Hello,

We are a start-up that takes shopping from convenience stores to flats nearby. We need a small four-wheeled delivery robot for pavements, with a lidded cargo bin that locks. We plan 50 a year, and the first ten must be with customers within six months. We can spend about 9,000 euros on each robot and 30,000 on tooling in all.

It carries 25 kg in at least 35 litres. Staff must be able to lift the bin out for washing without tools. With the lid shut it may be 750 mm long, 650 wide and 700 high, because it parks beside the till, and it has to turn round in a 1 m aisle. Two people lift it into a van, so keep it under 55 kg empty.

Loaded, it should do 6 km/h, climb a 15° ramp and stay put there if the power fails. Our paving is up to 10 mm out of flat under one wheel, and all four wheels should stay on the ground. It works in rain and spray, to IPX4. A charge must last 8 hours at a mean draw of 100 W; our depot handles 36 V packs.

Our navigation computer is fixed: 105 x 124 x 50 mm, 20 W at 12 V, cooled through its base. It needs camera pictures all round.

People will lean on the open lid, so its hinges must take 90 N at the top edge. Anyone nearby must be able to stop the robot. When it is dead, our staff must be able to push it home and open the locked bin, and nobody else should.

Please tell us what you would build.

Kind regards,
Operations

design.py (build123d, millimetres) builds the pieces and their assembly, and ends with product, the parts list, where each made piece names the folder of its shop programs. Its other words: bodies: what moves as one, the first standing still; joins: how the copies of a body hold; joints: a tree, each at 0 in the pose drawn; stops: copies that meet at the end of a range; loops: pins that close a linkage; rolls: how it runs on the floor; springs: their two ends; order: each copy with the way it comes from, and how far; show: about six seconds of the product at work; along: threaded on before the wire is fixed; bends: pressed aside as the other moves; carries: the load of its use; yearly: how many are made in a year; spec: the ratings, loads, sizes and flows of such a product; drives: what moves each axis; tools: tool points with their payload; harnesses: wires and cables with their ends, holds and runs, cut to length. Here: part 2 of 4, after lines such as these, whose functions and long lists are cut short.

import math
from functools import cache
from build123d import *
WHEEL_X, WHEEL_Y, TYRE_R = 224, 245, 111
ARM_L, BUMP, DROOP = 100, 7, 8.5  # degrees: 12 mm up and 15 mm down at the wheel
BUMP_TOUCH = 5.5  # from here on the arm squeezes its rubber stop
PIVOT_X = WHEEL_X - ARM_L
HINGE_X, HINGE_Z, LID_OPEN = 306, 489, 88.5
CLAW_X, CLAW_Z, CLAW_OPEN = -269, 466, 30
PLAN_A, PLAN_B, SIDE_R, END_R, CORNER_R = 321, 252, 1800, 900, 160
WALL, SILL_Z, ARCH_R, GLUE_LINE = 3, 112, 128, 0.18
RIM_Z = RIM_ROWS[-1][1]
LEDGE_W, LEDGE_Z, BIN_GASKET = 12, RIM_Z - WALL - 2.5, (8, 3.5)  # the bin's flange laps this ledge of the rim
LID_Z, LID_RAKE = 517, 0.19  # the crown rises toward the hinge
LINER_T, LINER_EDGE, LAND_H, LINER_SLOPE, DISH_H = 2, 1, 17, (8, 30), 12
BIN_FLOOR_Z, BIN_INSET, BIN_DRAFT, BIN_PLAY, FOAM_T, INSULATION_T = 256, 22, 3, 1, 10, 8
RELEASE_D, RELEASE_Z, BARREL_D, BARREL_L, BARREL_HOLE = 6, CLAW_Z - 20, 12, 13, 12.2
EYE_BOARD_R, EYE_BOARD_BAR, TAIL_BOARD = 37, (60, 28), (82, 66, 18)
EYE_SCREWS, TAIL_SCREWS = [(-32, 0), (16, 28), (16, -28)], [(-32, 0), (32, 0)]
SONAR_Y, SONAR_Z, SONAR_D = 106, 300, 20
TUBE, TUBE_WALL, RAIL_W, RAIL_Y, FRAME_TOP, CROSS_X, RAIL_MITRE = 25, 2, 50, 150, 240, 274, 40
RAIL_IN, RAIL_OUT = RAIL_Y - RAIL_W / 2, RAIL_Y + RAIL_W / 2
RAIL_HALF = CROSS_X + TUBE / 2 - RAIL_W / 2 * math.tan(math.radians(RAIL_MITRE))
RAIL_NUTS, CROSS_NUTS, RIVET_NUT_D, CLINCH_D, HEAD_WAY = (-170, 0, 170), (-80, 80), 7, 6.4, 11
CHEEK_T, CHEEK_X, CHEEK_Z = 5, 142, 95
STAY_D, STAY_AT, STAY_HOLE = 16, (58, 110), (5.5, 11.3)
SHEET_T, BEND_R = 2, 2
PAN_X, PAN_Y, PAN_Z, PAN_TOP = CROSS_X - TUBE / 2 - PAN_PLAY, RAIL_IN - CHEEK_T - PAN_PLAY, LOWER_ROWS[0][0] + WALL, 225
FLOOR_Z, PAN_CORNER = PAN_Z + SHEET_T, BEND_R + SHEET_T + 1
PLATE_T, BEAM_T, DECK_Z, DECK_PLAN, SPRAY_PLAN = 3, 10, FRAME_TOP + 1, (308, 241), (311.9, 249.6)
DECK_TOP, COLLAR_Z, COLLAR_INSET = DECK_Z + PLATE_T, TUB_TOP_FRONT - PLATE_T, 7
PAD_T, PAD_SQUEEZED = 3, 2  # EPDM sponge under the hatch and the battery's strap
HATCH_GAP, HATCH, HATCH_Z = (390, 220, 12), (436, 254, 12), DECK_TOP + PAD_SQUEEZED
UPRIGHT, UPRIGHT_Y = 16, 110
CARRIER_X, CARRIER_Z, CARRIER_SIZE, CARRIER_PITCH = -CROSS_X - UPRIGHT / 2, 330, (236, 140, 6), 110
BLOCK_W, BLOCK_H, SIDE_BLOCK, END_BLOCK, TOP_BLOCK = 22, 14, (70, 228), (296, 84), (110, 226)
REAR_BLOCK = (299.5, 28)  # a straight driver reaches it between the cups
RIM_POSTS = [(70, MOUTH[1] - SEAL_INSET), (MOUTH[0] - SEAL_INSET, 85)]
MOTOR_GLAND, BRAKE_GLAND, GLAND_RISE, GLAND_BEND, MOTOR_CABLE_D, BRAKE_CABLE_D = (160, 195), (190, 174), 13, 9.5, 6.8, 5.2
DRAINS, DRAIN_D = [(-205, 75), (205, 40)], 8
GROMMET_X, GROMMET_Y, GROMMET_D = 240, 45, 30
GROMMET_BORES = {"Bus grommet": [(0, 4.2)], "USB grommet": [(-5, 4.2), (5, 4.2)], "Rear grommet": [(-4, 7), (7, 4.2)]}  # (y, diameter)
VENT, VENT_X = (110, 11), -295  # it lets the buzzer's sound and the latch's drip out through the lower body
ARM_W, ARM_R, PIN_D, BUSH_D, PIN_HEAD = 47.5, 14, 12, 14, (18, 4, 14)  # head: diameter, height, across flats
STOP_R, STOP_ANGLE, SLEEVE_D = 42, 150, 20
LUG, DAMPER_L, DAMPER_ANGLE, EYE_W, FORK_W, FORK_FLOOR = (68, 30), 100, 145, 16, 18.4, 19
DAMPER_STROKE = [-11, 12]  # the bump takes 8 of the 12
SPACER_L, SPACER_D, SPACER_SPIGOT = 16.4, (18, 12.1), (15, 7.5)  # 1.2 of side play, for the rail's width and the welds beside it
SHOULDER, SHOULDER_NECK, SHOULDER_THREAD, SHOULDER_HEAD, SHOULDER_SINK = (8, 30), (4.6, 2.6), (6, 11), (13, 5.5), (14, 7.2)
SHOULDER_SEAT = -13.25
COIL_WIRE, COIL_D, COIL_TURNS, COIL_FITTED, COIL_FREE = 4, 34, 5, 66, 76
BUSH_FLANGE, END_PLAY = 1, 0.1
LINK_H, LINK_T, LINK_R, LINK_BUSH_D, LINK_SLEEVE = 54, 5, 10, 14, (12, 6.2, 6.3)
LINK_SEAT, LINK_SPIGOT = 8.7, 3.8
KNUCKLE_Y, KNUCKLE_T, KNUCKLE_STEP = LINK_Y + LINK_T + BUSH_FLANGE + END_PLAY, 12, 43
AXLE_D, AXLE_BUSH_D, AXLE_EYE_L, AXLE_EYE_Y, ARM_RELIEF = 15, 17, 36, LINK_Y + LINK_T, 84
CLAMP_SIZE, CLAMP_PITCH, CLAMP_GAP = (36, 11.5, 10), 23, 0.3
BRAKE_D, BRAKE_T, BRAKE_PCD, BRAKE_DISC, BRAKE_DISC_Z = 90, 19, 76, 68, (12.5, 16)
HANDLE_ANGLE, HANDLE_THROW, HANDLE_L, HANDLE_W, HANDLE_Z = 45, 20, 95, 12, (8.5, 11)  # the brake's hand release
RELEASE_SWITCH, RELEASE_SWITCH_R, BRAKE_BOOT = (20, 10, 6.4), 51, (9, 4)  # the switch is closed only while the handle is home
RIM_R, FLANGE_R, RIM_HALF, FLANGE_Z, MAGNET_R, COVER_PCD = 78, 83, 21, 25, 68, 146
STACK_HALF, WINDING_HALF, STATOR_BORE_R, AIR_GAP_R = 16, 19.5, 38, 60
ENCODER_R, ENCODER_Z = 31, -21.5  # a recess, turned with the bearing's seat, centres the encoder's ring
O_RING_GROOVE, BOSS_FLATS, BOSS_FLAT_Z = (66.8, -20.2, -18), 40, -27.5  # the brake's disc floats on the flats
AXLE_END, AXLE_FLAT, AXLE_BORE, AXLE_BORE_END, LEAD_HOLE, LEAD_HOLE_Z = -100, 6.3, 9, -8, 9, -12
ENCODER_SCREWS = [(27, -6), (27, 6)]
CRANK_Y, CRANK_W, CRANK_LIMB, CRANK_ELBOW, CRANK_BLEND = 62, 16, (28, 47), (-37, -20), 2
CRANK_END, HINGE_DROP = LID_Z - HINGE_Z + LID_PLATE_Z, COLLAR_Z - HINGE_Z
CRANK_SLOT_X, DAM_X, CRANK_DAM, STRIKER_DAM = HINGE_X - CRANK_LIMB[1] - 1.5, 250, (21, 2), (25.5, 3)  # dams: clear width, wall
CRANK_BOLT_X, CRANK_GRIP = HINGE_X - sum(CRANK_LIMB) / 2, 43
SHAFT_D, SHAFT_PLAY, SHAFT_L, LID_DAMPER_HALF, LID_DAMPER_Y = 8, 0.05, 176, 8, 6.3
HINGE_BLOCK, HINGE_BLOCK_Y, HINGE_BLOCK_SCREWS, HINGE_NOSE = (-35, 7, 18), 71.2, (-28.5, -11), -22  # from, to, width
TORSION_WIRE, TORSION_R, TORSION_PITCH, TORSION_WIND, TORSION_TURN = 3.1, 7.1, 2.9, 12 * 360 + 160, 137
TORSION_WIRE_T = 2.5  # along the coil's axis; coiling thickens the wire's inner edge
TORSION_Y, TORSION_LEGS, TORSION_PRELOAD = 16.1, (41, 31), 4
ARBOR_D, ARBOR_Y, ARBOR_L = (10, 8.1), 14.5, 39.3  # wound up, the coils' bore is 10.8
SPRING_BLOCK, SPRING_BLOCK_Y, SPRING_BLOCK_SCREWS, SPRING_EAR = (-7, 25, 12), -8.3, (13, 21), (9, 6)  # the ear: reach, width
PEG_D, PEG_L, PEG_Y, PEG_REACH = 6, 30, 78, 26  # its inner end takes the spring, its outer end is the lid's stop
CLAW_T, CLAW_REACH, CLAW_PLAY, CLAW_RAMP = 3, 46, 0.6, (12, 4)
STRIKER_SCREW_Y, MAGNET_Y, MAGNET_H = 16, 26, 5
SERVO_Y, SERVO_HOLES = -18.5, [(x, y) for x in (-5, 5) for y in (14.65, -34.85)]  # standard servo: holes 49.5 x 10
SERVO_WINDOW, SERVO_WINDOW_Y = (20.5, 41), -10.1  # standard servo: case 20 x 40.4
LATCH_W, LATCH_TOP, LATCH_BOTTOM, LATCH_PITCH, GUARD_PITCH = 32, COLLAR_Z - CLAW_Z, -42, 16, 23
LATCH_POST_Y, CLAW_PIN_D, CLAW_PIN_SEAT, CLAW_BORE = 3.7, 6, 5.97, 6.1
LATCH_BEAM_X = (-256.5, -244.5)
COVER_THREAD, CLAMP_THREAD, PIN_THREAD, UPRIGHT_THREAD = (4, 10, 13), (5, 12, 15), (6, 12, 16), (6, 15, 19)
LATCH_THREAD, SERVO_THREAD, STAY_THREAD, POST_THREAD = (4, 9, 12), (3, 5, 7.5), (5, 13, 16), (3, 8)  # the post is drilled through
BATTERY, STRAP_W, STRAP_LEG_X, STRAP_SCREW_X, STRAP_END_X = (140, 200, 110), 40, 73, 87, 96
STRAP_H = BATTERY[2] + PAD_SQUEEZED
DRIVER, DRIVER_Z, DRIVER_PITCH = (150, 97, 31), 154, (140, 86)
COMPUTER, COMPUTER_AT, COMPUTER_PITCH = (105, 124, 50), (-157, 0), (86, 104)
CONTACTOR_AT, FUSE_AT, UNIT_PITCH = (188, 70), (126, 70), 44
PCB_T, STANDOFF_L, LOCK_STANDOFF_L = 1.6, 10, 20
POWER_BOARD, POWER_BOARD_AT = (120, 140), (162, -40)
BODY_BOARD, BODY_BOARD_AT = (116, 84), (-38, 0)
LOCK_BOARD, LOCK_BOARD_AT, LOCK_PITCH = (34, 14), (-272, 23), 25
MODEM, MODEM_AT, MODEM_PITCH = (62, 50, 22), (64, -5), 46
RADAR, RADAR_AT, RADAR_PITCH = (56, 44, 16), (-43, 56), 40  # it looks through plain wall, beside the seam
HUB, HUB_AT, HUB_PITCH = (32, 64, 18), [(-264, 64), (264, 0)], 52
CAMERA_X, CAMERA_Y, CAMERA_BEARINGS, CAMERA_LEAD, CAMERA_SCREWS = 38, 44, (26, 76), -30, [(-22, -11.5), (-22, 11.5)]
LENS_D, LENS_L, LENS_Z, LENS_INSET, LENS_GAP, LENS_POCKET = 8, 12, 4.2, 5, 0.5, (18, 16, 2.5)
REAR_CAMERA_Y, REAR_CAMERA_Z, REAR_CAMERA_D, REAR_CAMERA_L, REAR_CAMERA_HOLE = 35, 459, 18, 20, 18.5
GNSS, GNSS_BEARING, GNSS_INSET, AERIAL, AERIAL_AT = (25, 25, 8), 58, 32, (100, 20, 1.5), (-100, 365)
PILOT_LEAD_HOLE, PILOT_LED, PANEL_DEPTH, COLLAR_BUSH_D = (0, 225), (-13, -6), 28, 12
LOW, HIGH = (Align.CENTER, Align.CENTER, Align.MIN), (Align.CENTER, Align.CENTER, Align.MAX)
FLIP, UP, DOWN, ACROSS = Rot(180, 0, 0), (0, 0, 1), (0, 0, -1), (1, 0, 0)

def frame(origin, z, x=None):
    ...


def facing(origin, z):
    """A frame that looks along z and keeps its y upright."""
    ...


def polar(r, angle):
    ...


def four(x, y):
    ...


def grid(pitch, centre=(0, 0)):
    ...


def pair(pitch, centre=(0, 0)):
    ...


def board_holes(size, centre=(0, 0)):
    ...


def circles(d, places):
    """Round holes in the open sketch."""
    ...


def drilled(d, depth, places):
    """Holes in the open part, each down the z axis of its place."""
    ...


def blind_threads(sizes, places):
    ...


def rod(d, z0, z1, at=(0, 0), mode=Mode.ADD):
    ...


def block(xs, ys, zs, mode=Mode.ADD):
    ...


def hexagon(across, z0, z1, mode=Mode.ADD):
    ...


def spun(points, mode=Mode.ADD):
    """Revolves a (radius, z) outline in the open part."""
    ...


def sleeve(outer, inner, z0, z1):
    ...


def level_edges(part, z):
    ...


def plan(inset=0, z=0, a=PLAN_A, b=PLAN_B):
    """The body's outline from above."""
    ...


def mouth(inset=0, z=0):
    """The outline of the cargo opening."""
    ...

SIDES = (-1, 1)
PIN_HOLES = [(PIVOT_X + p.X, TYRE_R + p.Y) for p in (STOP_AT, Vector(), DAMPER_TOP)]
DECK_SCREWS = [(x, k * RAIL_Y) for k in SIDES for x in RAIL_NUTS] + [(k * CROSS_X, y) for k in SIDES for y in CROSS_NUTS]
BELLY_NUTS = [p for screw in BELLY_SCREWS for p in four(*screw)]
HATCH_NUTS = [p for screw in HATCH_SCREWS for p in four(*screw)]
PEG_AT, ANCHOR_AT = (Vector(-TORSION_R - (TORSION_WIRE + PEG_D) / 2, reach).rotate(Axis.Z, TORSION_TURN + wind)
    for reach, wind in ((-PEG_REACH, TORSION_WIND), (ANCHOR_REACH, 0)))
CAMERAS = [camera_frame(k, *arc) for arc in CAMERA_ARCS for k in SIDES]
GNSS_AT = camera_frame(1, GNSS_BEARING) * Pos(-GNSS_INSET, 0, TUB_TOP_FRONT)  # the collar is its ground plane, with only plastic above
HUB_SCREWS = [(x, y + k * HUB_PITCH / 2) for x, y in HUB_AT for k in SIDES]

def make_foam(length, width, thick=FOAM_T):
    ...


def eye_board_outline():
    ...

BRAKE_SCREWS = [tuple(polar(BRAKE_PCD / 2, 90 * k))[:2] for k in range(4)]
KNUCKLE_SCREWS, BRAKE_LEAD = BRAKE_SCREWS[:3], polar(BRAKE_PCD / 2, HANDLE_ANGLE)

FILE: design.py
def make_magnet_ring():
    with BuildPart() as ring:
        add(sleeve(2 * MAGNET_R - 0.06, 2 * AIR_GAP_R + 1.2, -STACK_HALF, STACK_HALF))
        with PolarLocations(AIR_GAP_R + 1, 20):  # the gaps between the 20 magnets
            Box(4, 2, 40, mode=Mode.SUBTRACT)
    return ring.part


def make_encoder_head():
    with BuildPart() as head:
        block((20, 34), (-10, 10), (ENCODER_Z + 2.8, -4))
        drilled(3, 10, [(*p, -4) for p in ENCODER_SCREWS])
    return head.part


def make_shaft_seal():
    with BuildPart() as seal:
        spun([(10, 0), (15, 0), (15, 7), (13.5, 7), (13.5, 1.5), (11.2, 1.5), (11.2, 6), (9.5, 6), (8.5, 5), (8.5, 4.6), (10, 2)])
    return seal.part


def make_o_ring():
    with BuildPart() as ring:
        Torus(O_RING_GROOVE[0] + 0.75, 0.75)
    return ring.part


def handle_outline(grow, *angles):
    """The hand release's cam ring and its handle, or the room that they sweep."""
    with BuildSketch() as outline:
        Circle(32 + grow)
        for angle in angles:
            SlotCenterPoint(polar(HANDLE_L / 2, angle), polar(HANDLE_L - HANDLE_W / 2, angle), HANDLE_W)
    return outline.sketch


def make_brake_body():
    with BuildPart() as body:  # coil, armature and counter plate
        add(sleeve(BRAKE_D, 52, 0, BRAKE_T))
        rod(BRAKE_DISC + 2, BRAKE_DISC_Z[0] - END_PLAY, BRAKE_DISC_Z[1] + END_PLAY, mode=Mode.SUBTRACT)
        sweep_room = handle_outline(END_PLAY, *[HANDLE_ANGLE + k * HANDLE_THROW / 2 for k in (-1, 0, 1)])
        extrude(Pos(0, 0, sum(HANDLE_Z) / 2) * sweep_room, (HANDLE_Z[1] - HANDLE_Z[0]) / 2 + END_PLAY, both=True, mode=Mode.SUBTRACT)
        drilled(4, 10, [Pos(*p) * FLIP for p in BRAKE_SCREWS])
        rod(BRAKE_BOOT[0], -BRAKE_BOOT[1], 0, tuple(BRAKE_LEAD)[:2])  # its cable is moulded in
        with Locations(Rot(0, 0, HANDLE_ANGLE - HANDLE_THROW / 2) * Pos(RELEASE_SWITCH_R, -HANDLE_W / 2 - END_PLAY, sum(HANDLE_Z) / 2)):
            Box(3, 2, 2, align=(Align.CENTER, Align.MAX, Align.CENTER))  # the handle holds the switch's plunger in
            with Locations((0, -1 - RELEASE_SWITCH[1] / 2)):
                Box(*RELEASE_SWITCH)
    return body.part


def make_brake_release():
    """Swung over, its ramps lift the armature and rest in a detent: the wheel then rolls without power."""
    with BuildPart() as handle:
        extrude(Pos(0, 0, HANDLE_Z[0]) * handle_outline(0, HANDLE_ANGLE - HANDLE_THROW / 2), HANDLE_Z[1] - HANDLE_Z[0])
        rod(53, *HANDLE_Z, mode=Mode.SUBTRACT)
    return handle.part


def make_brake_disc():
    with BuildPart() as disc:
        rod(BRAKE_DISC, *BRAKE_DISC_Z)
        with BuildSketch():
            Circle(22.1)
            Rectangle(BOSS_FLATS + 0.2, 50, mode=Mode.INTERSECT)
        extrude(amount=BRAKE_T, mode=Mode.SUBTRACT)
    return disc.part


# ---------------------------------------------------------------- Suspension


def arm_hand(shape, side):
    """Left and right as at the rear; at the front they change sides."""
    return shape if side < 0 else shape.mirror(Plane.YZ)


def arm_outline():
    def flank(angle, along, across):
        return Vector(along, across).rotate(Axis.Z, angle)

    upper, lower, r = STOP_ANGLE - BUMP_TOUCH, STOP_ANGLE + DROOP, SLEEVE_D / 2
    corners = [  # (point, radius), round from the axle's eye
        ((LUG[0] + 14, ARM_R), 6.5), ((LUG[0] + 7, LUG[1] + 11), 7), ((LUG[0] - 6, LUG[1] + 11), 10),
        ((LUG[0] - 24, ARM_R), 12), ((-6, ARM_R), 12), (flank(upper, STOP_R + 5, -r - 8), 3), (flank(upper, STOP_R + 5, -r), 1),
        (flank(upper, STOP_R - r - 3, -r), 7), (flank(lower, STOP_R - r - 3, r), 7), (flank(lower, STOP_R + 5, r), 1),
        (flank(lower, STOP_R + 5, r + 8), 3), ((-12, -ARM_R), 14),
    ]
    with BuildSketch() as outline:
        Polygon((ARM_L, -ARM_R), (ARM_L, ARM_R), *[p for p, _ in corners], align=None)
        for p, radius in corners:
            fillet(outline.vertices().sort_by_distance(p)[0], radius)
        with Locations((ARM_L, 0)):
            Circle(ARM_R)
    return outline.sketch


def arm_fork():
    with BuildSketch() as slot:
        with Locations((LUG[0] - 8, 0)):
            RectangleRounded(60, FORK_W, 6.5)
    return slot.sketch


ARM_MOUTHS = [(d, x, z + k * length / 2, k) for k in SIDES  # of its two bores, with a lead-in for each bush
    for d, x, z, length in ((BUSH_D, 0, 0, ARM_W), (AXLE_BUSH_D, ARM_L, AXLE_EYE_Y - RAIL_Y - AXLE_EYE_L / 2, AXLE_EYE_L))]


def make_swing_arm(side):
    """About its pivot, with z outboard."""
    half, eye = ARM_W / 2, AXLE_EYE_Y - RAIL_Y
    with BuildPart() as arm:
        extrude(arm_outline(), half, both=True)
        rod(2 * ARM_R, half, eye, (ARM_L, 0))
        block((ARM_RELIEF, 2 * ARM_L), (-ARM_L, ARM_L), (-half, eye - AXLE_EYE_L), Mode.SUBTRACT)  # room for circlip and cable
        for d, x, z, out in ARM_MOUTHS:
            with Locations(frame((x, 0, z), (0, 0, out))):
                CounterSinkHole(d / 2, d / 2 + 0.5, counter_sink_angle=90)
        for d, depth in ((SHOULDER_THREAD[0], ARM_W), (SHOULDER[0], half - SHOULDER_SEAT), SHOULDER_SINK):
            drilled(d, depth, [(*LUG, half)])
        extrude(Plane.XZ.offset(-FORK_FLOOR) * arm_fork(), -30, mode=Mode.SUBTRACT)
    return arm_hand(arm.part, side)


def knuckle_outline():
    """About the axle: a saddle with two ears for the brake, and a horn for the link."""
    sole, ear = CLAMP_GAP - AXLE_FLAT, BRAKE_PCD / 2 + 8
    half = [((22, sole), 6), ((30, -8), 6), ((ear, -8), 7), ((ear, 8), 7), ((19, 11), 6), ((12, 22), 6), ((LINK_R, LINK_H + LINK_R), 9)]
    corners = half + [((-x, y), radius) for (x, y), radius in half[::-1]]
    with BuildSketch() as outline:
        Polygon(*[p for p, _ in corners], align=None)
        for p, radius in corners:
            fillet(outline.vertices().sort_by_distance(p)[0], radius)
        with Locations((0, -AXLE_D / 2)):
            SlotCenterToCenter(AXLE_D, AXLE_D, rotation=90, mode=Mode.SUBTRACT)
    return outline.sketch


CLAMP_TAPS = [frame((x, CLAMP_GAP - AXLE_FLAT, 0), (0, -1, 0)) for x, _ in pair(CLAMP_PITCH)]


def make_knuckle():
    half = KNUCKLE_T / 2
    with BuildPart() as knuckle:
        extrude(knuckle_outline(), half, both=True)
        block((-20, 20), (KNUCKLE_STEP, 2 * LINK_H), (LINK_T - half, half), Mode.SUBTRACT)
        drilled(LINK_BUSH_D, KNUCKLE_T, [(0, LINK_H, half)])
        blind_threads(CLAMP_THREAD, CLAMP_TAPS)
        with Locations(*[Pos(*p, -half) * FLIP for p in KNUCKLE_SCREWS]):
            CounterSinkHole(2.25, 4.5, counter_sink_angle=90)
    return knuckle.part


def make_clamp_plate():
    with BuildPart() as plate:
        with BuildSketch():
            RectangleRounded(*CLAMP_SIZE[:2], 3)
            circles(5.5, pair(CLAMP_PITCH))
        extrude(amount=CLAMP_SIZE[2])
    return plate.part


def make_torque_link():
    with BuildPart() as link:
        with BuildSketch():
            SlotCenterPoint((ARM_L / 2, 0), (ARM_L, 0), 2 * LINK_R)
            circles(LINK_BUSH_D, [(0, 0)])
            circles(LINK_SEAT, [(ARM_L, 0)])
        extrude(amount=LINK_T)
    return link.part


LINK_SLEEVE_PROFILE = [(LINK_SEAT / 2 - 0.3, -LINK_SPIGOT), (LINK_SEAT / 2 - 0.01, 0.3 - LINK_SPIGOT), (LINK_SEAT / 2 - 0.01, 0),
    (LINK_SLEEVE[0] / 2, 0)]


def make_link_sleeve():
    outer, bore, length = LINK_SLEEVE
    with BuildPart() as journal:
        spun([*LINK_SLEEVE_PROFILE, (outer / 2, length), (bore / 2, length), (bore / 2, -LINK_SPIGOT)])
    return journal.part


PIN_L = RAIL_OUT + CHEEK_T - PAN_Y
PIN_PROFILE = [(PIN_D / 2 - 0.6, -PIN_L), (PIN_D / 2 - 0.025, 1 - PIN_L), (PIN_D / 2 - 0.025, 0), (PIN_HEAD[0] / 2, 0),
    (PIN_HEAD[0] / 2, PIN_HEAD[1])]


def make_pivot_pin():
    head, high, flats = PIN_HEAD
    with BuildPart() as pin:
        spun([(0, -PIN_L), *PIN_PROFILE, (0, high)])
        blind_threads(PIN_THREAD, [Pos(0, 0, -PIN_L) * FLIP])
        for k in SIDES:  # the flats hold it while its screw is driven
            block((k * flats / 2, k * head), (-head, head), (0, high), Mode.SUBTRACT)
    return pin.part


def make_stop_sleeve():
    return sleeve(SLEEVE_D, PIN_D, 0.5 - RAIL_W / 2, RAIL_W / 2 - 0.5)


SPACER_PROFILE = [(SPACER_SPIGOT[0] / 2 - 0.5, -SPACER_SPIGOT[1]), (SPACER_SPIGOT[0] / 2 + 0.04, 0.5 - SPACER_SPIGOT[1]),
    (SPACER_SPIGOT[0] / 2 + 0.04, 0), (SPACER_D[0] / 2, 0), (SPACER_D[0] / 2, SPACER_L)]


def make_spacer():
    """Pressed into the damper's upper eye from each side, it is the eye's bearing and centres it between the cheeks."""
    with BuildPart() as spacer:
        spun([*SPACER_PROFILE, (SPACER_D[1] / 2, SPACER_L), (SPACER_D[1] / 2, -SPACER_SPIGOT[1])])
        chamfer(level_edges(spacer, SPACER_L).sort_by(SortBy.RADIUS)[-1], 1)
    return spacer.part


def make_coil_spring():
    return sleeve(COIL_D, COIL_D - 2 * COIL_WIRE, 0, COIL_FITTED)


def damper_eye(z, r, bore):
    with Locations((0, 0, z)):
        Cylinder(r, EYE_W, rotation=(90, 0, 0))
        Cylinder(bore / 2, 2 * EYE_W, rotation=(90, 0, 0), mode=Mode.SUBTRACT)


COIL_SEAT = (DAMPER_L - COIL_FITTED) / 2


def make_damper_rod():
    with BuildPart() as piston:
        spun([(0, 5), (5, 5), (5, 13), (12.5, 13), (12.5, COIL_SEAT + 3), (4, COIL_SEAT + 3), (4, 54), (7.95, 54), (7.95, 60), (0, 60)])
        damper_eye(0, 9, 10)
    return piston.part


def make_damper_body():
    top = DAMPER_L - COIL_SEAT
    with BuildPart() as body:
        spun([(4.05, 34), (10, 34), (10, top - 3), (12.5, top - 3), (12.5, top), (17.5, top), (17.5, top + 4), (5, top + 4),
            (5, DAMPER_L - 5), (0, DAMPER_L - 5), (0, 60 + DAMPER_STROKE[1]), (8, 60 + DAMPER_STROKE[1]), (8, 43), (4.05, 43)])
        damper_eye(DAMPER_L, 11, SPACER_SPIGOT[0])
    return body.part


# ---------------------------------------------------------------- Frame


def make_tube(width, length, mitre, nuts, bolts=()):
    with BuildPart() as tube:
        with BuildSketch(Plane.YZ):
            Rectangle(width, TUBE)
            Rectangle(width - 2 * TUBE_WALL, TUBE - 2 * TUBE_WALL, mode=Mode.SUBTRACT)
        extrude(amount=length / 2 + width, both=True)
        for k in SIDES:
            split(bisect_by=Plane((k * length / 2, 0, 0), z_dir=(-k, -math.tan(math.radians(mitre)), 0)))
        drilled(RIVET_NUT_D + 0.1, 5, [(x, 0, TUBE / 2) for x in nuts])
        if bolts:
            drilled(6.6, 5, [(x, 0, TUBE / 2) for x in bolts])
            drilled(HEAD_WAY, 5, [Pos(x, 0, -TUBE / 2) * FLIP for x in bolts])
    return tube.part


def make_rail():
    return make_tube(RAIL_W, 2 * RAIL_HALF, RAIL_MITRE, RAIL_NUTS)


def make_cross_tube():
    return make_tube(TUBE, 2 * RAIL_IN, 0, CROSS_NUTS, (-UPRIGHT_Y, UPRIGHT_Y))


CHEEK_PINS, CHEEK_NUTS = ([(k * x, z) for k in SIDES for x, z in holes] for holes in (PIN_HOLES, [(PIVOT_X, TYRE_R + LINK_H)]))
CHEEK_STAYS = pair(2 * STAY_AT[0], (0, STAY_AT[1]))


def make_cheek(inner):
    top = FRAME_TOP - 7
    with BuildPart() as cheek:
        with BuildSketch() as outline:
            with Locations((0, (CHEEK_Z + top) / 2)):
                Rectangle(2 * CHEEK_X, top - CHEEK_Z)
                Rectangle(120, 70, mode=Mode.SUBTRACT)
            if inner:  # its wings close the gap between pan and rail
                with Locations((0, top - 13)):
                    Rectangle(2 * (PAN_X - 8), 26)
            fillet(outline.vertices(), 8)
            circles(PIN_D, CHEEK_PINS)
        extrude(amount=CHEEK_T)
        with Locations(*[(*p, CHEEK_T) for p in CHEEK_STAYS]):
            CounterSinkHole(STAY_HOLE[0] / 2, STAY_HOLE[1] / 2, counter_sink_angle=90)
        if not inner:  # the pins go in from this side, and the links hang on it
            drilled(LINK_SEAT, CHEEK_T, [(*p, CHEEK_T) for p in CHEEK_NUTS])
            with Locations(*[(*p, CHEEK_T) for p in CHEEK_PINS]):
                CounterSinkHole(PIN_D / 2, PIN_D / 2 + 0.5, counter_sink_angle=90)
    return cheek.part


def make_cheek_stay():
    with BuildPart() as stay:
        rod(STAY_D, 0, RAIL_W)
        blind_threads(STAY_THREAD, [FLIP, Pos(0, 0, RAIL_W)])
    return stay.part


def folded(plane, points, width):
    """Adds a strip of sheet, folded along a centre line through these points."""
    with BuildSketch(plane) as section:
        with BuildLine():
            line = FilletPolyline(*points, radius=BEND_R + SHEET_T / 2)
        trace(line, line_width=SHEET_T)
    extrude(section.sketch, width / 2, plane.z_dir, both=True)


POWER_STANDOFFS = board_holes(POWER_BOARD, POWER_BOARD_AT)
UNIT_SCREWS = [*grid(COMPUTER_PITCH, COMPUTER_AT), *pair(UNIT_PITCH, CONTACTOR_AT), *pair(UNIT_PITCH, FUSE_AT)]
PAN_FLOOR_HOLES = {4.2: POWER_STANDOFFS, 4.5: UNIT_SCREWS, CLINCH_D: BELLY_NUTS + pair(2 * STRAP_SCREW_X), DRAIN_D: DRAINS}
PAN_SIDE_HOLES = {8: CHEEK_PINS,  # the pins' screws have 1 mm of play all round
    12.3: [(k * x, z) for x, z in (MOTOR_GLAND, BRAKE_GLAND) for k in SIDES]}
PAN_END_HOLES = {5.4: grid(DRIVER_PITCH, (0, DRIVER_Z))}


def make_pan():
    t = SHEET_T / 2
    with BuildPart() as pan:
        for plane, half, across in ((Plane.YZ, PAN_Y, PAN_X), (Plane.XZ, PAN_X, PAN_Y)):
            folded(plane, [(t - half, PAN_TOP), (t - half, PAN_Z + t), (half - t, PAN_Z + t), (half - t, PAN_TOP)],
                2 * (across - PAN_CORNER))
        for plane, holes in ((Plane.XY, PAN_FLOOR_HOLES), (Plane.XZ, PAN_SIDE_HOLES), (Plane.YZ, PAN_END_HOLES)):
            for d, places in holes.items():
                drilled(d, 600, [plane.location * Pos(*p, 300) for p in places])
    return pan.part


def make_pan_sealant():
    """It fills the pan's corners and the joint with the frame."""
    end, top = CROSS_X - TUBE / 2, PAN_TOP + 3
    with BuildPart() as bead:
        block((0, end), (0, RAIL_IN - CHEEK_T), (PAN_TOP, top))
        block((0, PAN_X - SHEET_T), (0, PAN_Y - SHEET_T), (PAN_TOP, top), Mode.SUBTRACT)
        block((PAN_X - PAN_CORNER - 2, PAN_X), (PAN_Y - PAN_CORNER - 2, PAN_Y), (PAN_Z + BEND_R + SHEET_T, top))
        block((PAN_X - PAN_CORNER, PAN_X), (PAN_Y - PAN_CORNER, PAN_Y), (PAN_Z, top))
        block((PAN_X - 8, end), (PAN_Y, RAIL_IN), (FRAME_TOP - TUBE, top))
        mirror(about=Plane.XZ)
        mirror(about=Plane.YZ)
        add(make_pan(), mode=Mode.SUBTRACT)
    return bead.part


END_BLOCKS = [front if front[0] < 0 else rear for front, rear in zip(four(*END_BLOCK), four(*REAR_BLOCK))]
TUB_SCREWS = four(*SIDE_BLOCK) + END_BLOCKS
GROMMETS = [(-GROMMET_X, -GROMMET_Y), (-GROMMET_X, GROMMET_Y), (GROMMET_X, 0)]


def make_deck():
    with BuildPart() as deck:
        with BuildSketch():
            add(Face(plan(0, 0, *DECK_PLAN)))
            RectangleRounded(*HATCH_GAP, mode=Mode.SUBTRACT)
            circles(6, DECK_SCREWS)
            circles(6.6, four(CROSS_X, UPRIGHT_Y))
            circles(CLINCH_D, TUB_SCREWS)
            circles(5.4, HATCH_NUTS)
            circles(GROMMET_D, GROMMETS)
            with Locations((VENT_X, 0)):
                SlotOverall(*VENT, rotation=90, mode=Mode.SUBTRACT)
        extrude(amount=PLATE_T)
    return deck.part


def make_deck_gasket():
    with BuildPart() as gasket:  # EPDM sponge, squeezed to the height of the rivet nuts' heads
        with BuildSketch():
            RectangleRounded(2 * CROSS_X - 12, 2 * RAIL_IN + 20, 10)
            RectangleRounded(2 * CROSS_X - TUBE, 2 * RAIL_IN + 4, 3, mode=Mode.SUBTRACT)
        extrude(amount=1.5)
    return gasket.part


def make_hatch():
    with BuildPart() as hatch:
        with BuildSketch():
            RectangleRounded(*HATCH)
            circles(4.5, HATCH_NUTS)
        extrude(amount=SHEET_T)
    return hatch.part

def make_hatch_gasket():
    with BuildPart() as gasket:  # squeezed to the height of the clinch nuts, on which the hatch is screwed down
        with BuildSketch():
            RectangleRounded(*HATCH_GAP)
            offset(amount=5)
            RectangleRounded(*HATCH_GAP, mode=Mode.SUBTRACT)
        extrude(amount=PAD_T)
    return gasket.part


def make_spray_seal():
    """A rubber lip that shuts the gap between deck and tub over a wheel; between the wheels the gap drains the deck."""
    with BuildPart() as seal:
        with BuildSketch():
            add(Face(plan(0, 0, *SPRAY_PLAN), [plan(5, 0, *DECK_PLAN)]))
            with Locations((PIVOT_X, END_BLOCK[1] + BLOCK_W / 2 + 3)):
                Rectangle(PLAN_A, PLAN_B, align=Align.MIN, mode=Mode.INTERSECT)
        extrude(amount=PAD_T)
    return seal.part


CARRIER = facing((CARRIER_X, 0, CARRIER_Z), (1, 0, 0))
CARRIER_SCREWS = grid((2 * UPRIGHT_Y, CARRIER_PITCH))
BODY_STANDOFFS = board_holes(BODY_BOARD, BODY_BOARD_AT)
UPRIGHT_L = COLLAR_Z - DECK_TOP
UPRIGHT_HOLES = [CARRIER_Z - DECK_TOP + k * CARRIER_PITCH / 2 for k in SIDES]


def make_upright():
    with BuildPart() as post:
        Box(UPRIGHT, UPRIGHT, UPRIGHT_L, align=LOW)
        blind_threads(UPRIGHT_THREAD, [FLIP, Pos(0, 0, UPRIGHT_L)])
        drilled(4, UPRIGHT, [frame((UPRIGHT / 2, 0, z), (1, 0, 0)) for z in UPRIGHT_HOLES])
    return post.part


def make_front_carrier():
    with BuildPart() as plate:
        with BuildSketch():
            RectangleRounded(*CARRIER_SIZE)
            circles(4.5, CARRIER_SCREWS + pair(MODEM_PITCH, MODEM_AT) + pair(RADAR_PITCH, RADAR_AT))
            circles(4.2, BODY_STANDOFFS)
            circles(16, [RADAR_AT])
        extrude(amount=SHEET_T)
    return plate.part


def flat(place):
    return tuple(place.position)[:2]


RIM_SCREWS = [p for post in RIM_POSTS for p in four(*post)]
CAMERA_FIXINGS = [flat(camera * Pos(*p)) for camera in CAMERAS for p in CAMERA_SCREWS]
HINGE_SCREWS = [(HINGE_X + x, k * (HINGE_BLOCK_Y + HINGE_BLOCK[2] / 2)) for k in SIDES for x in HINGE_BLOCK_SCREWS]
LID_DAMPER_SCREWS = [(-20, 0), (-13, 0)]
LID_DAMPER_FIXINGS = [(HINGE_X + x, LID_DAMPER_Y) for x, _ in LID_DAMPER_SCREWS]
SPRING_BLOCK_FIXINGS = [(HINGE_X - x, SPRING_BLOCK_Y) for x in SPRING_BLOCK_SCREWS]
LOCK_STANDOFFS = pair(LOCK_PITCH, LOCK_BOARD_AT)
LATCH_SCREWS = [p for y in (SERVO_Y - BEAM_T / 2, LATCH_POST_Y + BEAM_T / 2) for p in pair(LATCH_PITCH, (CLAW_X, y))]
COLLAR_BUSHES = [LOCK_BOARD_AT, *[(PILOT_LEAD_HOLE[0], k * PILOT_LEAD_HOLE[1]) for k in SIDES]]


def make_collar():
    with BuildPart() as collar:  # it carries the cameras, the hinge and the latch
        with BuildSketch():
            add(Face(plan(COLLAR_INSET), [mouth(-1)]))
            with Locations(*RIM_SCREWS):  # tabs under the rim's ledge
                RectangleRounded(24, 24, 3)
            add(Face(mouth(LEDGE_W)), mode=Mode.SUBTRACT)
            with Locations(*[(HINGE_X + CRANK_ELBOW[1] + 3.5 - 30, k * CRANK_Y) for k in SIDES]):
                Rectangle(60, CRANK_W + 3, mode=Mode.SUBTRACT)
            with Locations((CLAW_X - 19, 0)):
                RectangleRounded(40, CLAW_T + 4, 2, mode=Mode.SUBTRACT)
            circles(6.6, four(CROSS_X, UPRIGHT_Y))
            circles(5.5, four(*TOP_BLOCK) + HINGE_SCREWS)
            circles(4.5, HUB_SCREWS + LATCH_SCREWS + SPRING_BLOCK_FIXINGS)
            circles(3.4, LID_DAMPER_FIXINGS + RIM_SCREWS)
            circles(4.2, LOCK_STANDOFFS)
            circles(COLLAR_BUSH_D, COLLAR_BUSHES)
            circles(9, [flat(camera * Pos(CAMERA_LEAD, 0)) for camera in CAMERAS] + [flat(GNSS_AT)])
            circles(3, CAMERA_FIXINGS)
        extrude(amount=PLATE_T)
    return collar.part


def make_beam(corners, holes):
    with BuildPart() as beam:
        with BuildSketch() as outline:
            Polygon(*corners, align=None)
            fillet(outline.vertices(), 3)
            for d, places in holes.items():
                circles(d, places)
        extrude(amount=BEAM_T)
    return beam.part


BEAM_END = (CROSS_X + 10, UPRIGHT_Y - 10, UPRIGHT_Y + 10)
LATCH_BEAM_HOLES = {6.6: [(-CROSS_X, k * UPRIGHT_Y) for k in SIDES]}
HINGE_TIE_HOLES = {6.6: [(CROSS_X, UPRIGHT_Y)], 5.5: HINGE_SCREWS[2:]}


def make_latch_beam():
    """It lies on the collar, and takes a pull on the locked lid to the front uprights."""
    (x0, x1), (x, y0, y1) = LATCH_BEAM_X, BEAM_END
    half = [(x1, y1), (-x, y1), (-x, y0), (x0, y0)]
    return make_beam(half + [(x, -y) for x, y in half[::-1]], LATCH_BEAM_HOLES)


def make_hinge_tie():
    """It lies on the collar, and takes a push on the open lid from a hinge block to its upright."""
    x, y, (x1, _, y1) = CROSS_X - 10, CRANK_Y + CRANK_DAM[0] / 2 + CRANK_DAM[1] + 0.3, BEAM_END
    return make_beam([(x, y), (HINGE_X - 5, y), (HINGE_X - 7, y + HINGE_BLOCK[2]), (x1, y1), (x, y1)], HINGE_TIE_HOLES)


def make_battery_pad():
    return make_foam(BATTERY[0] - 10, STRAP_W, PAD_T)


def make_battery_strap():
    x, z, t = STRAP_LEG_X, STRAP_H + SHEET_T / 2, SHEET_T / 2
    with BuildPart() as strap:
        folded(Plane.XZ, [(-STRAP_END_X, t), (-x, t), (-x, z), (x, z), (x, t), (STRAP_END_X, t)], STRAP_W)
        drilled(5.5, 5, [(*p, 4) for p in pair(2 * STRAP_SCREW_X)])
    return strap.part


def make_battery_chock():
    with BuildPart() as chock:
        with BuildSketch():
            RectangleRounded(BATTERY[0] + 28, BATTERY[1] + 28, 8)
            RectangleRounded(*BATTERY[:2], 3, mode=Mode.SUBTRACT)
            split(bisect_by=Plane.XZ.offset(60))
        extrude(amount=FOAM_T)
    return chock.part


# ---------------------------------------------------------------- Lid hinge and latch


def crank_outline(end=CRANK_END):
    """About the shaft, as it stands with the lid open."""
    def limb(x, y):
        return Vector(x, y).rotate(Axis.Z, 90 - LID_OPEN)

    (y0, y1), (x0, x1) = CRANK_LIMB, CRANK_ELBOW
    corners = [((0, -8), 0), ((0, 8), 0), ((x1, 8), 3.2), ((x1, limb(x1, y0).Y), 3.2),
        (limb(end, y0), 0), (limb(end, y1), 0), ((x0, limb(x0, y1).Y), 9), ((x0, -8), 6)]
    with BuildSketch() as outline:
        Polygon(*[p for p, _ in corners], align=None)
        for p, radius in corners:
            if radius:
                fillet(outline.vertices().sort_by_distance(p)[0], radius)
        Circle(8)
    return outline.sketch


CRANK_BOLT = Rot(0, 0, 90 - LID_OPEN) * frame((CRANK_END - CRANK_GRIP, sum(CRANK_LIMB) / 2, 0), (-1, 0, 0))


def make_hinge_crank():
    with BuildPart() as crank:
        extrude(crank_outline(), CRANK_W / 2, both=True)
        fillet(crank.edges().filter_by(Plane.XY).sort_by(Axis.X)[:-2], CRANK_BLEND)
        for d, p in ((SHAFT_D, Vector()), (PEG_D, PEG_AT)):
            drilled(d, CRANK_W, [(p.X, p.Y, CRANK_W / 2)])
        drilled(6.6, 50, [CRANK_BOLT])
        drilled(10.5, 50, [CRANK_BOLT * FLIP])
        drilled(3, 20, [frame((0, 10, 0), (0, 1, 0))])
    return crank.part


SHAFT_PINS = (-CRANK_Y, LID_DAMPER_HALF + 4 - LID_DAMPER_Y, CRANK_Y)


def make_hinge_shaft():
    with BuildPart() as shaft:
        Cylinder((SHAFT_D - SHAFT_PLAY) / 2, SHAFT_L)
        chamfer(shaft.edges().filter_by(GeomType.CIRCLE), 0.5)
        drilled(3, 10, [frame((0, 5, z), (0, 1, 0)) for z in SHAFT_PINS])
    return shaft.part


def hinge_block_outline():
    """With the lid open, the crank's peg meets the nose from below."""
    (x0, x1, _), stop = HINGE_BLOCK, PEG_AT.Y + PEG_D / 2
    with BuildSketch() as outline:
        Polygon((x0, HINGE_DROP), (x0, stop), (HINGE_NOSE, stop), (HINGE_NOSE, -HINGE_DROP), (x1, -HINGE_DROP),
            (x1, HINGE_DROP), align=None)
        fillet(outline.vertices().sort_by_distance((HINGE_NOSE, stop))[0], 4.2)
        fillet(outline.vertices().group_by(Axis.Y)[0], 2)
    return outline.sketch


def make_hinge_block():
    with BuildPart() as lug:
        with BuildSketch():
            add(hinge_block_outline())
            circles(10, [(0, 0)])
        extrude(amount=HINGE_BLOCK[2] / 2, both=True)
        drilled(5, 20, [frame((x, 10, 0), (0, 1, 0)) for x in HINGE_BLOCK_SCREWS])
    return lug.part


ANCHOR_HOLE, SPRING_BLOCK_TAPS = (-ANCHOR_AT.X, ANCHOR_AT.Y), [frame((x, HINGE_DROP, 0), (0, 1, 0)) for x in SPRING_BLOCK_SCREWS]


def spring_block_outline():
    """About the shaft, with x forward."""
    (x0, x1, _), back, foot = SPRING_BLOCK, SPRING_EAR[0] + 1, math.floor(ANCHOR_AT.Y) - 7
    with BuildSketch() as outline:
        Polygon((x0, HINGE_DROP), (x0, -HINGE_DROP), (back, -HINGE_DROP), (back, foot), (x1, foot), (x1, HINGE_DROP), align=None)
        fillet(outline.vertices().filter_by_position(Axis.Y, foot, 0), 4.2)
    return outline.sketch


def make_spring_block():
    half, (reach, ear) = SPRING_BLOCK[2] / 2, SPRING_EAR
    with BuildPart() as lug:
        with BuildSketch():
            add(spring_block_outline())
            circles(10, [(0, 0)])
            circles(PEG_D, [ANCHOR_HOLE])
        extrude(amount=half, both=True)
        block((-reach, reach), (-20, 20), (ear - half, half), Mode.SUBTRACT)  # room for the damper's hub
        blind_threads(LATCH_THREAD, SPRING_BLOCK_TAPS)
    return lug.part


def make_spring_arbor():
    return sleeve(*ARBOR_D, 0, ARBOR_L)


def make_torsion_spring(hand):
    rise, r, t = hand * TORSION_PITCH * TORSION_WIND / 360, TORSION_WIRE / 2 + 0.02, TORSION_WIRE_T / 2 + 0.02
    with BuildPart() as spring:
        add(sleeve(2 * (TORSION_R + r), 2 * (TORSION_R - r), min(0, rise) - t, max(0, rise) + t))
        with Locations(frame((-TORSION_R, 0, 0), (0, 1, 0), ACROSS)):
            Box(TORSION_WIRE, TORSION_WIRE_T, TORSION_LEGS[0], align=LOW)
        with Locations(Rot(0, 0, TORSION_WIND % 360) * frame((-TORSION_R, 0, rise), (0, -1, 0), ACROSS)):
            Box(TORSION_WIRE, TORSION_WIRE_T, TORSION_LEGS[1], align=LOW)
    return spring.part


def make_lid_damper_housing():
    with BuildPart() as housing:
        block((-24, 9), (-9, HINGE_DROP), (-LID_DAMPER_HALF, LID_DAMPER_HALF))
        fillet(housing.edges().filter_by(Axis.Z).group_by(Axis.Y)[0], 8)
        rod(12.1, -10, 10, mode=Mode.SUBTRACT)
        drilled(3, 8, [frame((x, HINGE_DROP, z), (0, 1, 0)) for x, z in LID_DAMPER_SCREWS])
    return housing.part


def make_lid_damper_rotor():
    with BuildPart() as rotor:
        spun([(4, -LID_DAMPER_HALF), (6, -LID_DAMPER_HALF), (6, LID_DAMPER_HALF + 0.5), (8, LID_DAMPER_HALF + 0.5),
            (8, LID_DAMPER_HALF + 6.3), (4, LID_DAMPER_HALF + 6.3)])
        drilled(3, 20, [frame((0, 10, SHAFT_PINS[1] + LID_DAMPER_Y), (0, 1, 0))])
    return rotor.part


HINGE_PLATE_HOLES = [(CRANK_BOLT_X, k * CRANK_Y) for k in SIDES]


def make_hinge_plate():
    with BuildPart() as plate:  # bonded inside the lid; its horns spread the hinges' moment
        with BuildSketch() as outline:
            add(Face(plan(LINER_SLOPE[1] + 3), [mouth(10)]))
            split(bisect_by=Plane.YZ.offset(150))
            fillet(outline.vertices().group_by(Axis.X)[0], 3)
            circles(6, HINGE_PLATE_HOLES)
        extrude(amount=6)
    return plate.part


def make_striker_plate():
    with BuildPart() as plate:  # bonded inside the lid
        with BuildSketch():
            with Locations((0, -12)):
                RectangleRounded(120, 44, 8)
            circles(4, pair(2 * STRIKER_SCREW_Y))
        extrude(amount=4)
    return plate.part


STRIKER_FOOT, STRIKER_DROP, STRIKER_W = LID_Z + LAND_H - RIM_Z - GLUE_LINE / 2, LID_Z + LAND_H - CLAW_Z - CLAW_REACH, 12


def striker_outline():
    """Across the robot, hanging from the liner; the foot stops on the rim when the lid is pressed shut."""
    half = [(32, 0), (32, -STRIKER_FOOT), (8, -STRIKER_FOOT), (8, -STRIKER_DROP - 5), (3.5, -STRIKER_DROP - 5), (3.5, -STRIKER_FOOT - 2)]
    with BuildSketch() as outline:
        Polygon(*half[::-1], *[(-x, y) for x, y in half], align=None)
        fillet(outline.vertices().filter_by_position(Axis.X, -9, 9).filter_by_position(Axis.Y, -9, -1), 2.2)
    return outline.sketch


def make_striker():
    with BuildPart() as fork:
        extrude(striker_outline(), STRIKER_W / 2, both=True)
        drilled(4, 20, [frame((10, -STRIKER_DROP, 0), (1, 0, 0))])
        with Locations(*[frame((k * STRIKER_SCREW_Y, -STRIKER_FOOT, 0), (0, -1, 0)) for k in SIDES]):
            CounterSinkHole(2.25, 4.5, counter_sink_angle=90)
        drilled(6.1, 10, [frame((MAGNET_Y, 0, 0), (0, 1, 0))])
    return fork.part


HORN_SCREWS = pair(14)


def make_claw():
    """Its ramp draws the lid down onto the seal from 6 mm; its tail takes the release rod."""
    throat, (run, rise) = CLAW_REACH + 2 + CLAW_PLAY, CLAW_RAMP
    with BuildPart() as claw:
        with BuildSketch() as outline:
            Polygon((-10, 0), (6, 0), (-4, throat - 14), (-4, throat), (3, throat), (3 + run, throat + rise), (3 + run, throat + 7),
                (-12, throat + 7), align=None)
            for corner, radius in (((-12, throat + 7), 6), ((3 + run, throat + 7), 2.5), ((-4, throat), 1.5)):
                fillet(outline.vertices().sort_by_distance(corner)[0], radius)
            Circle(12)
            SlotCenterPoint((0, -11), (0, -23), 10)
            circles(CLAW_BORE, [(0, 0)])
            circles(3.4, HORN_SCREWS)
        extrude(amount=CLAW_T)
    return claw.part


SERVO_TAPS = [Pos(*p) for p in SERVO_HOLES] + [frame((x, LATCH_BOTTOM, -BEAM_T / 2), (0, -1, 0)) for x, _ in pair(GUARD_PITCH)]


def latch_taps(z):
    return [frame((x, LATCH_TOP, z), (0, 1, 0)) for x, _ in pair(LATCH_PITCH)]


def latch_bracket_outline():
    with BuildSketch() as outline:
        with Locations((0, (LATCH_TOP + LATCH_BOTTOM) / 2)):
            RectangleRounded(LATCH_W, LATCH_TOP - LATCH_BOTTOM, 1.5)
        with Locations((0, SERVO_WINDOW_Y)):
            RectangleRounded(*SERVO_WINDOW, 0.8, mode=Mode.SUBTRACT)
    return outline.sketch


def make_latch_bracket():
    """About the servo's axis, whose ears lie on z = 0."""
    with BuildPart() as bracket:
        extrude(latch_bracket_outline(), -BEAM_T)
        blind_threads(SERVO_THREAD, SERVO_TAPS)
        blind_threads(LATCH_THREAD, latch_taps(-BEAM_T / 2))
    return bracket.part


def latch_post_outline():
    with BuildSketch() as outline:
        Polygon((-14, LATCH_TOP), (-8, -9), (8, -9), (14, LATCH_TOP), align=None)
        fillet(outline.vertices().group_by(Axis.Y)[0], 6)
    return outline.sketch


def make_latch_post():
    """It holds the claw's pin, so that a pull on the lid passes the servo by."""
    with BuildPart() as post:
        extrude(latch_post_outline(), BEAM_T / 2, both=True)
        rod(CLAW_PIN_SEAT, -BEAM_T, BEAM_T, mode=Mode.SUBTRACT)
        blind_threads(LATCH_THREAD, latch_taps(0))
    return post.part


def make_latch_guard():
    """It keeps fingers from the claw, and leads rain from the striker's opening past the boards."""
    rooms = [((-36, 20), (-3.5, 3.5)), ((-16.5, 20), (SERVO_Y - BEAM_T - 0.5, 15.3)), ((-10.5, 10.5), (-45.7, 0))]
    with BuildPart() as guard:
        for (x0, x1), (y0, y1) in rooms:
            block((x0 - SHEET_T, x1 + SHEET_T), (y0 - SHEET_T, y1 + SHEET_T), (LATCH_BOTTOM - SHEET_T, LATCH_TOP - 1.5))
        fillet(guard.edges().filter_by(Axis.Z), 2)
        for xs, ys in rooms:
            block(xs, ys, (LATCH_BOTTOM, LATCH_TOP), Mode.SUBTRACT)
        block((-5.5, 5.5), (-50, 0), (-5, 4), Mode.SUBTRACT)  # the servo's plug passes here
        drilled(RELEASE_D, 6, [frame((-40, 0, RELEASE_Z - CLAW_Z), (-1, 0, 0))])
        drilled(3.4, 4, [(*p, LATCH_BOTTOM) for p in [*pair(GUARD_PITCH, (0, SERVO_Y - BEAM_T / 2)), (-34, 0)]])
    return guard.part


def make_servo_case():
    with BuildPart() as case:
        block((-10, 10), (-30.3, 10.1), (-26.7, 10))
        block((-10, 10), (-37.35, 17.15), (0, 2.5))
        rod(13, 10, 11.6)
        rod(6, 5, 12, mode=Mode.SUBTRACT)
        drilled(3.2, 5, [(*p, 4) for p in SERVO_HOLES])  # the bores of its grommets, in which it lines up with the claw's pin
    return case.part


def make_servo_horn():
    top = -SERVO_Y - CLAW_T / 2
    with BuildPart() as horn:
        spun([(0, 5), (2.95, 5), (2.95, 12), (4.5, 12), (4.5, top - 3), (10, top - 3), (10, top), (0, top)])
        drilled(3, 3, [(*p, top) for p in HORN_SCREWS])
    return horn.part


# ---------------------------------------------------------------- Circuit boards


def make_board(size, holes, radius=3):
    with BuildPart() as board:
        with BuildSketch():
            RectangleRounded(*size, radius)
            circles(3.2, holes)
        extrude(amount=PCB_T)
    return board.part


def make_power_board():
    return make_board(POWER_BOARD, board_holes(POWER_BOARD))


def make_body_board():
    return make_board(BODY_BOARD, board_holes(BODY_BOARD))


def make_lock_board():
    return make_board(LOCK_BOARD, pair(LOCK_PITCH))


def make_tail_board():
    return make_board(TAIL_BOARD[:2], TAIL_SCREWS, TAIL_BOARD[2])


def make_eye_board():
    with BuildPart() as board:
        with BuildSketch():
            add(eye_board_outline())
            circles(3.2, EYE_SCREWS)
        extrude(amount=PCB_T)
    return board.part


# ---------------------------------------------------------------- Bought units


SOCKET_DEPTH, XT60_PITCH = 8, 7.2
SOCKET_SIZES = {"XT30": (10.6, 5.6), "XT60": (16, 8.6), "pluggable 5.08 3": (15.6, 15.3), "JST PH 3": (8.2, 4.8), "JST PH 4": (10.2, 4.8),
    "JST PH 7": (16.2, 4.8), "JST VH 2": (8.2, 8.8), "USB-C": (9, 3.4), "SMA": (6.4, 6.4)}


def on_top(size, turn, sockets):
    return {name: (kind, Pos(x, y, size[2]) * Rot(0, 0, turn)) for name, (kind, x, y) in sockets.items()}


SOCKETS = {
    "Motor driver": on_top(DRIVER, 0, {
        "supply": ("XT30", 0, -4), "CAN in": ("JST PH 4", -15, 31), "CAN out": ("JST PH 4", 15, 31),
        **{(name, k): (kind, 58 * k, y) for k in SIDES
            for name, kind, y in (("phases", "pluggable 5.08 3", 28), ("encoder", "JST PH 7", 9), ("brake", "JST VH 2", -8))},
    }),
    "Computer": on_top(COMPUTER, 90, {
        "supply": ("JST VH 2", 40, -45), "CAN": ("JST PH 3", -40, -30), "modem": ("USB-C", -40, 44), "front hub": ("USB-C", -40, 26),
        "rear hub": ("USB-C", 40, -20),
    }),
    "Camera hub": on_top(HUB, 0, {
        "USB": ("USB-C", 8, -7), **{port: ("SMA", *p) for port, p in enumerate([p for y in (22, 8, -22) for p in pair(16, (0, y))], 1)},
    }),
    "Modem": {"USB": ("USB-C", frame((-14, -MODEM[1] / 2, 16), (0, -1, 0), ACROSS)),
        **{name: ("SMA", frame((x, MODEM[1] / 2, 14), (0, 1, 0), ACROSS)) for name, x in (("LTE", -20), ("GNSS", 0), ("Wi-Fi", 20))}},
    "Battery": {"supply": ("XT60", frame((BATTERY[0] / 2, 40, 95), ACROSS, (0, 1, 0)))},
}


def make_case(size, screws=(), fins=0, unit=None):
    """A boxed unit that stands on z = 0, with M4 holes in its base and its sockets."""
    with BuildPart() as case:
        Box(*size, align=LOW)
        fillet(case.edges().filter_by(Axis.Z), 4)
        chamfer(level_edges(case, size[2]), 1)
        if fins:
            with Locations((0, 0, size[2])), GridLocations(0, 6, 1, fins):
                Box(size[0] / 2, 3, 20, mode=Mode.SUBTRACT)
        if screws:
            drilled(4, 8, [Pos(*p) * FLIP for p in screws])
        for kind, place in SOCKETS.get(unit, {}).values():
            with Locations(place):
                Box(*SOCKET_SIZES[kind], SOCKET_DEPTH, align=HIGH, mode=Mode.SUBTRACT)
                for p in pair(XT60_PITCH) if kind == "XT60" else ():
                    rod(4.3, -SOCKET_DEPTH, -0.5, p)
    return case.part


def make_motor_driver():
    with BuildPart() as unit:  # screwed on by the corners of its base
        add(make_case(DRIVER, unit="Motor driver"))
        with Locations(*[(*p, PLATE_T) for p in grid(DRIVER)]):
            Box(20, 21, DRIVER[2], align=LOW, mode=Mode.SUBTRACT)
        drilled(4.5, PLATE_T, [(*p, PLATE_T) for p in grid(DRIVER_PITCH)])
    return unit.part


CONTACTOR_STUDS, FUSE_STUDS, CONTACTOR_H, FUSE_H, STUD_L, RING_T = pair(24), pair(30), 46, 16, 10, 1


def make_contactor():
    with BuildPart() as unit:
        add(make_case((56, 40, 10), pair(UNIT_PITCH)))
        rod(38, 9, CONTACTOR_H)
        for p in CONTACTOR_STUDS:
            rod(5, CONTACTOR_H, CONTACTOR_H + STUD_L, p)
    return unit.part


def make_fuse_holder():
    with BuildPart() as unit:
        add(make_case((56, 22, FUSE_H), pair(UNIT_PITCH)))
        block((-5, 5), (-6, 6), (FUSE_H, FUSE_H + 6))
        for p in FUSE_STUDS:
            rod(5, FUSE_H, FUSE_H + STUD_L, p)
    return unit.part


def make_aerial():
    """A flexible strip, as it sticks on the inside of the tub's side."""
    (length, width, thick), r = AERIAL, SIDE_R - WALL
    with BuildPart() as strip:
        with BuildSketch(Plane.XZ):
            with Locations((0, r)):
                Circle(r)
                Circle(r - thick, mode=Mode.SUBTRACT)
            Rectangle(length, 10, mode=Mode.INTERSECT)
        extrude(amount=width / 2, both=True)
        block((-4, 4), (-3, 3), (1, 4.5))
    return strip.part


def make_camera():
    with BuildPart() as camera:
        block((-35, -LENS_INSET - LENS_L), (-8, 8), (0, 12))
        block((-26, -18), (-15, 15), (0, 3))
        with Locations(frame((-LENS_INSET, 0, LENS_Z), ACROSS)):
            Cylinder(LENS_D / 2, LENS_L, align=HIGH)
        drilled(3.2, 3, [(*p, 3) for p in CAMERA_SCREWS])
    return camera.part


def make_rear_camera():
    r = REAR_CAMERA_D / 2
    with BuildPart() as camera:
        spun([(0, -REAR_CAMERA_L), (r - 0.5, -REAR_CAMERA_L), (r, 0.5 - REAR_CAMERA_L), (r, 0), (r + 2.5, 0), (r + 2.5, 0.8), (r, 1.6),
            (7, 1.6), (7, 0.5), (0, 0.5)])
        with Locations((0, 0, -9.5)):  # the lens, 14 across
            Sphere(12, arc_size1=55, align=None)
    return camera.part


def make_sonar():
    with BuildPart() as sensor:
        spun([(0, -20), (SONAR_D / 2 - 1, -20), (SONAR_D / 2, -18), (SONAR_D / 2, 0), (12, 0), (11, 1), (0, 1)])
    return sensor.part


def make_panel_part(thread, head, high):
    """A switch or socket in one panel hole; the panel's face is z = 0."""
    with BuildPart() as unit:
        spun([(0, -PANEL_DEPTH), (thread / 2 - 1, -PANEL_DEPTH), (thread / 2 - 1, -10), (thread / 2, -9.5), (thread / 2, 0), (head / 2, 0),
            (head / 2, high - 0.5), (head / 2 - 0.5, high), (0, high)])
    return unit.part


def keyhole(top):
    block((-0.6, 0.6), (-3, 3), (top - 8, top), Mode.SUBTRACT)


def make_key_switch():
    with BuildPart() as switch:
        add(make_panel_part(16, 18, 3))
        keyhole(3)
    return switch.part


def make_lock_barrel():
    with BuildPart() as barrel:
        add(make_flanged(RELEASE_D + 1, BARREL_D, BARREL_L, 16, 1))
        rod(9, 1 - BARREL_L, 1, mode=Mode.SUBTRACT)
    return barrel.part


def make_lock_core():
    with BuildPart() as core:
        rod(8.9, 1 - BARREL_L, 1)
        keyhole(1)
    return core.part


def make_stop_body():
    with BuildPart() as body:
        add(make_panel_part(16, 20, 5))
        rod(10.1, -8, 5, mode=Mode.SUBTRACT)
        rod(12.2, -8, -2, mode=Mode.SUBTRACT)
    return body.part


def make_stop_head():
    with BuildPart() as head:
        spun([(0, -4), (6, -4), (6, -2), (5, -2), (5, 13), (15, 17), (15, 27), (0, 27)])
        fillet(level_edges(head, 27), 4)
    return head.part


def make_gland(cable):
    """An elbow gland, closed on its cable's jacket, which leaves along x; only the stripped cores turn its corner."""
    flange = GLAND_RISE - GLAND_BEND
    with BuildPart() as cap:
        spun([(4, 0), (6, 0), (6, 2), (8.4, 2), (8.4, 12.5), (6, 18.5), (cable / 2, 18.5), (cable / 2, 6), (4, 6)])
    with BuildPart() as gland:
        rod(12, -8, 0)
        hexagon(15, 0, flange)
        rod(8, -8, flange, mode=Mode.SUBTRACT)
        with BuildSketch(Plane.XY.offset(flange)):
            Circle(6.5)
            Circle(4, mode=Mode.SUBTRACT)
        revolve(axis=Axis((GLAND_BEND, 0, flange), (0, 1, 0)), revolution_arc=90)
        add(frame((GLAND_BEND, 0, GLAND_RISE), ACROSS) * cap.part)
    return gland.part


def make_grommet(name):
    """Slit, it is closed round its cables after they are laid; its collar stands above any water on the deck."""
    r, top = GROMMET_D / 2, PLATE_T + 7
    with BuildPart() as grommet:
        spun([(0, -2), (r, -2), (r + 1.2, 0), (r, 0), (r, PLATE_T), (r + 3, PLATE_T), (r + 3, PLATE_T + 2), (r - 2, top), (0, top)])
        for y, d in GROMMET_BORES[name]:
            rod(d, -2, top, (0, y), Mode.SUBTRACT)
    return grommet.part


def make_drain_valve():
    """Its lips open for water from within, and shut against spray."""
    r = DRAIN_D / 2
    with BuildPart() as valve:
        spun([(r - 1.2, SHEET_T + 0.6), (r, SHEET_T + 0.6), (r + 0.6, SHEET_T), (r, SHEET_T), (r, 0), (r + 2, 0), (r + 2, -1), (r, -1),
            (1.2, -6), (0.4, -6), (r - 1.2, -1)])
    return valve.part


def make_tie_mount():
    with BuildPart() as mount:
        Box(19, 19, 1.5, align=LOW)
        Box(8, 5, 4.5, align=LOW)
        block((-2.5, 2.5), (-5, 5), (1.5, 3.2), Mode.SUBTRACT)
    return mount.part


HEADS = {  # diameter and height
    "ISO4762": {3: (5.5, 3), 4: (7, 4), 5: (8.5, 5), 6: (10, 6), 8: (13, 8)},
    "ISO7380": {3: (5.7, 1.65), 4: (7.6, 2.2), 5: (9.5, 2.75), 6: (10.5, 3.3), 8: (14, 4.4)},
    "ISO10642": {3: (6.72, 1.86), 4: (8.96, 2.48), 5: (11.2, 3.1)},
    "TAPPING": {2.9: (5.5, 2.4)},
}


@cache
def make_screw(name):
    kind, size = name.split()
    d, length = map(float, size.lstrip("M").split("x"))
    r, (head, high) = d / 2, HEADS[kind][d]
    crown = {
        "ISO4762": [(r, 0), (head / 2, 0), (head / 2, 0.9 * high), (0.45 * head, high)],
        "ISO10642": [(r, -high), (head / 2, 0)],
    }.get(kind, [(r, 0), (head / 2, 0), (head / 2, 0.2 * high), (0.4 * head, 0.65 * high), (0.24 * head, high)])
    top = crown[-1][1]
    with BuildPart() as screw:
        spun([(0, -length), (0.8 * r, -length), (r, 0.2 * r - length), *crown, (0, top)])
        hexagon(0.6 * d, top - 0.55 * high, top, Mode.SUBTRACT)
    return screw.part


def make_washer_screw(name, washer, thick):
    """A screw with a captive washer, which stands on z = 0."""
    with BuildPart() as screw:
        add(Pos(0, 0, thick) * make_screw(name))
        rod(washer, 0, thick)
    return screw.part


def make_shoulder_screw():
    (d, length), (head, high) = SHOULDER, SHOULDER_HEAD
    with BuildPart() as screw:
        rod(SHOULDER_THREAD[0], -SHOULDER_THREAD[1], -SHOULDER_NECK[1])
        rod(SHOULDER_NECK[0], -SHOULDER_NECK[1], 0)
        rod(d - 0.02, 0, length)
        rod(head, length, length + high)
        chamfer(level_edges(screw, length + high) + level_edges(screw, -SHOULDER_THREAD[1]), 0.5)
        hexagon(4, length + high - 3.3, length + high, Mode.SUBTRACT)
    return screw.part


def make_nut(thread, across, high, insert=0):
    with BuildPart() as nut:
        hexagon(across, 0, high)
        if insert:
            rod(across - 1.5, high, high + insert)
        rod(thread, 0, high + insert, mode=Mode.SUBTRACT)
    return nut.part
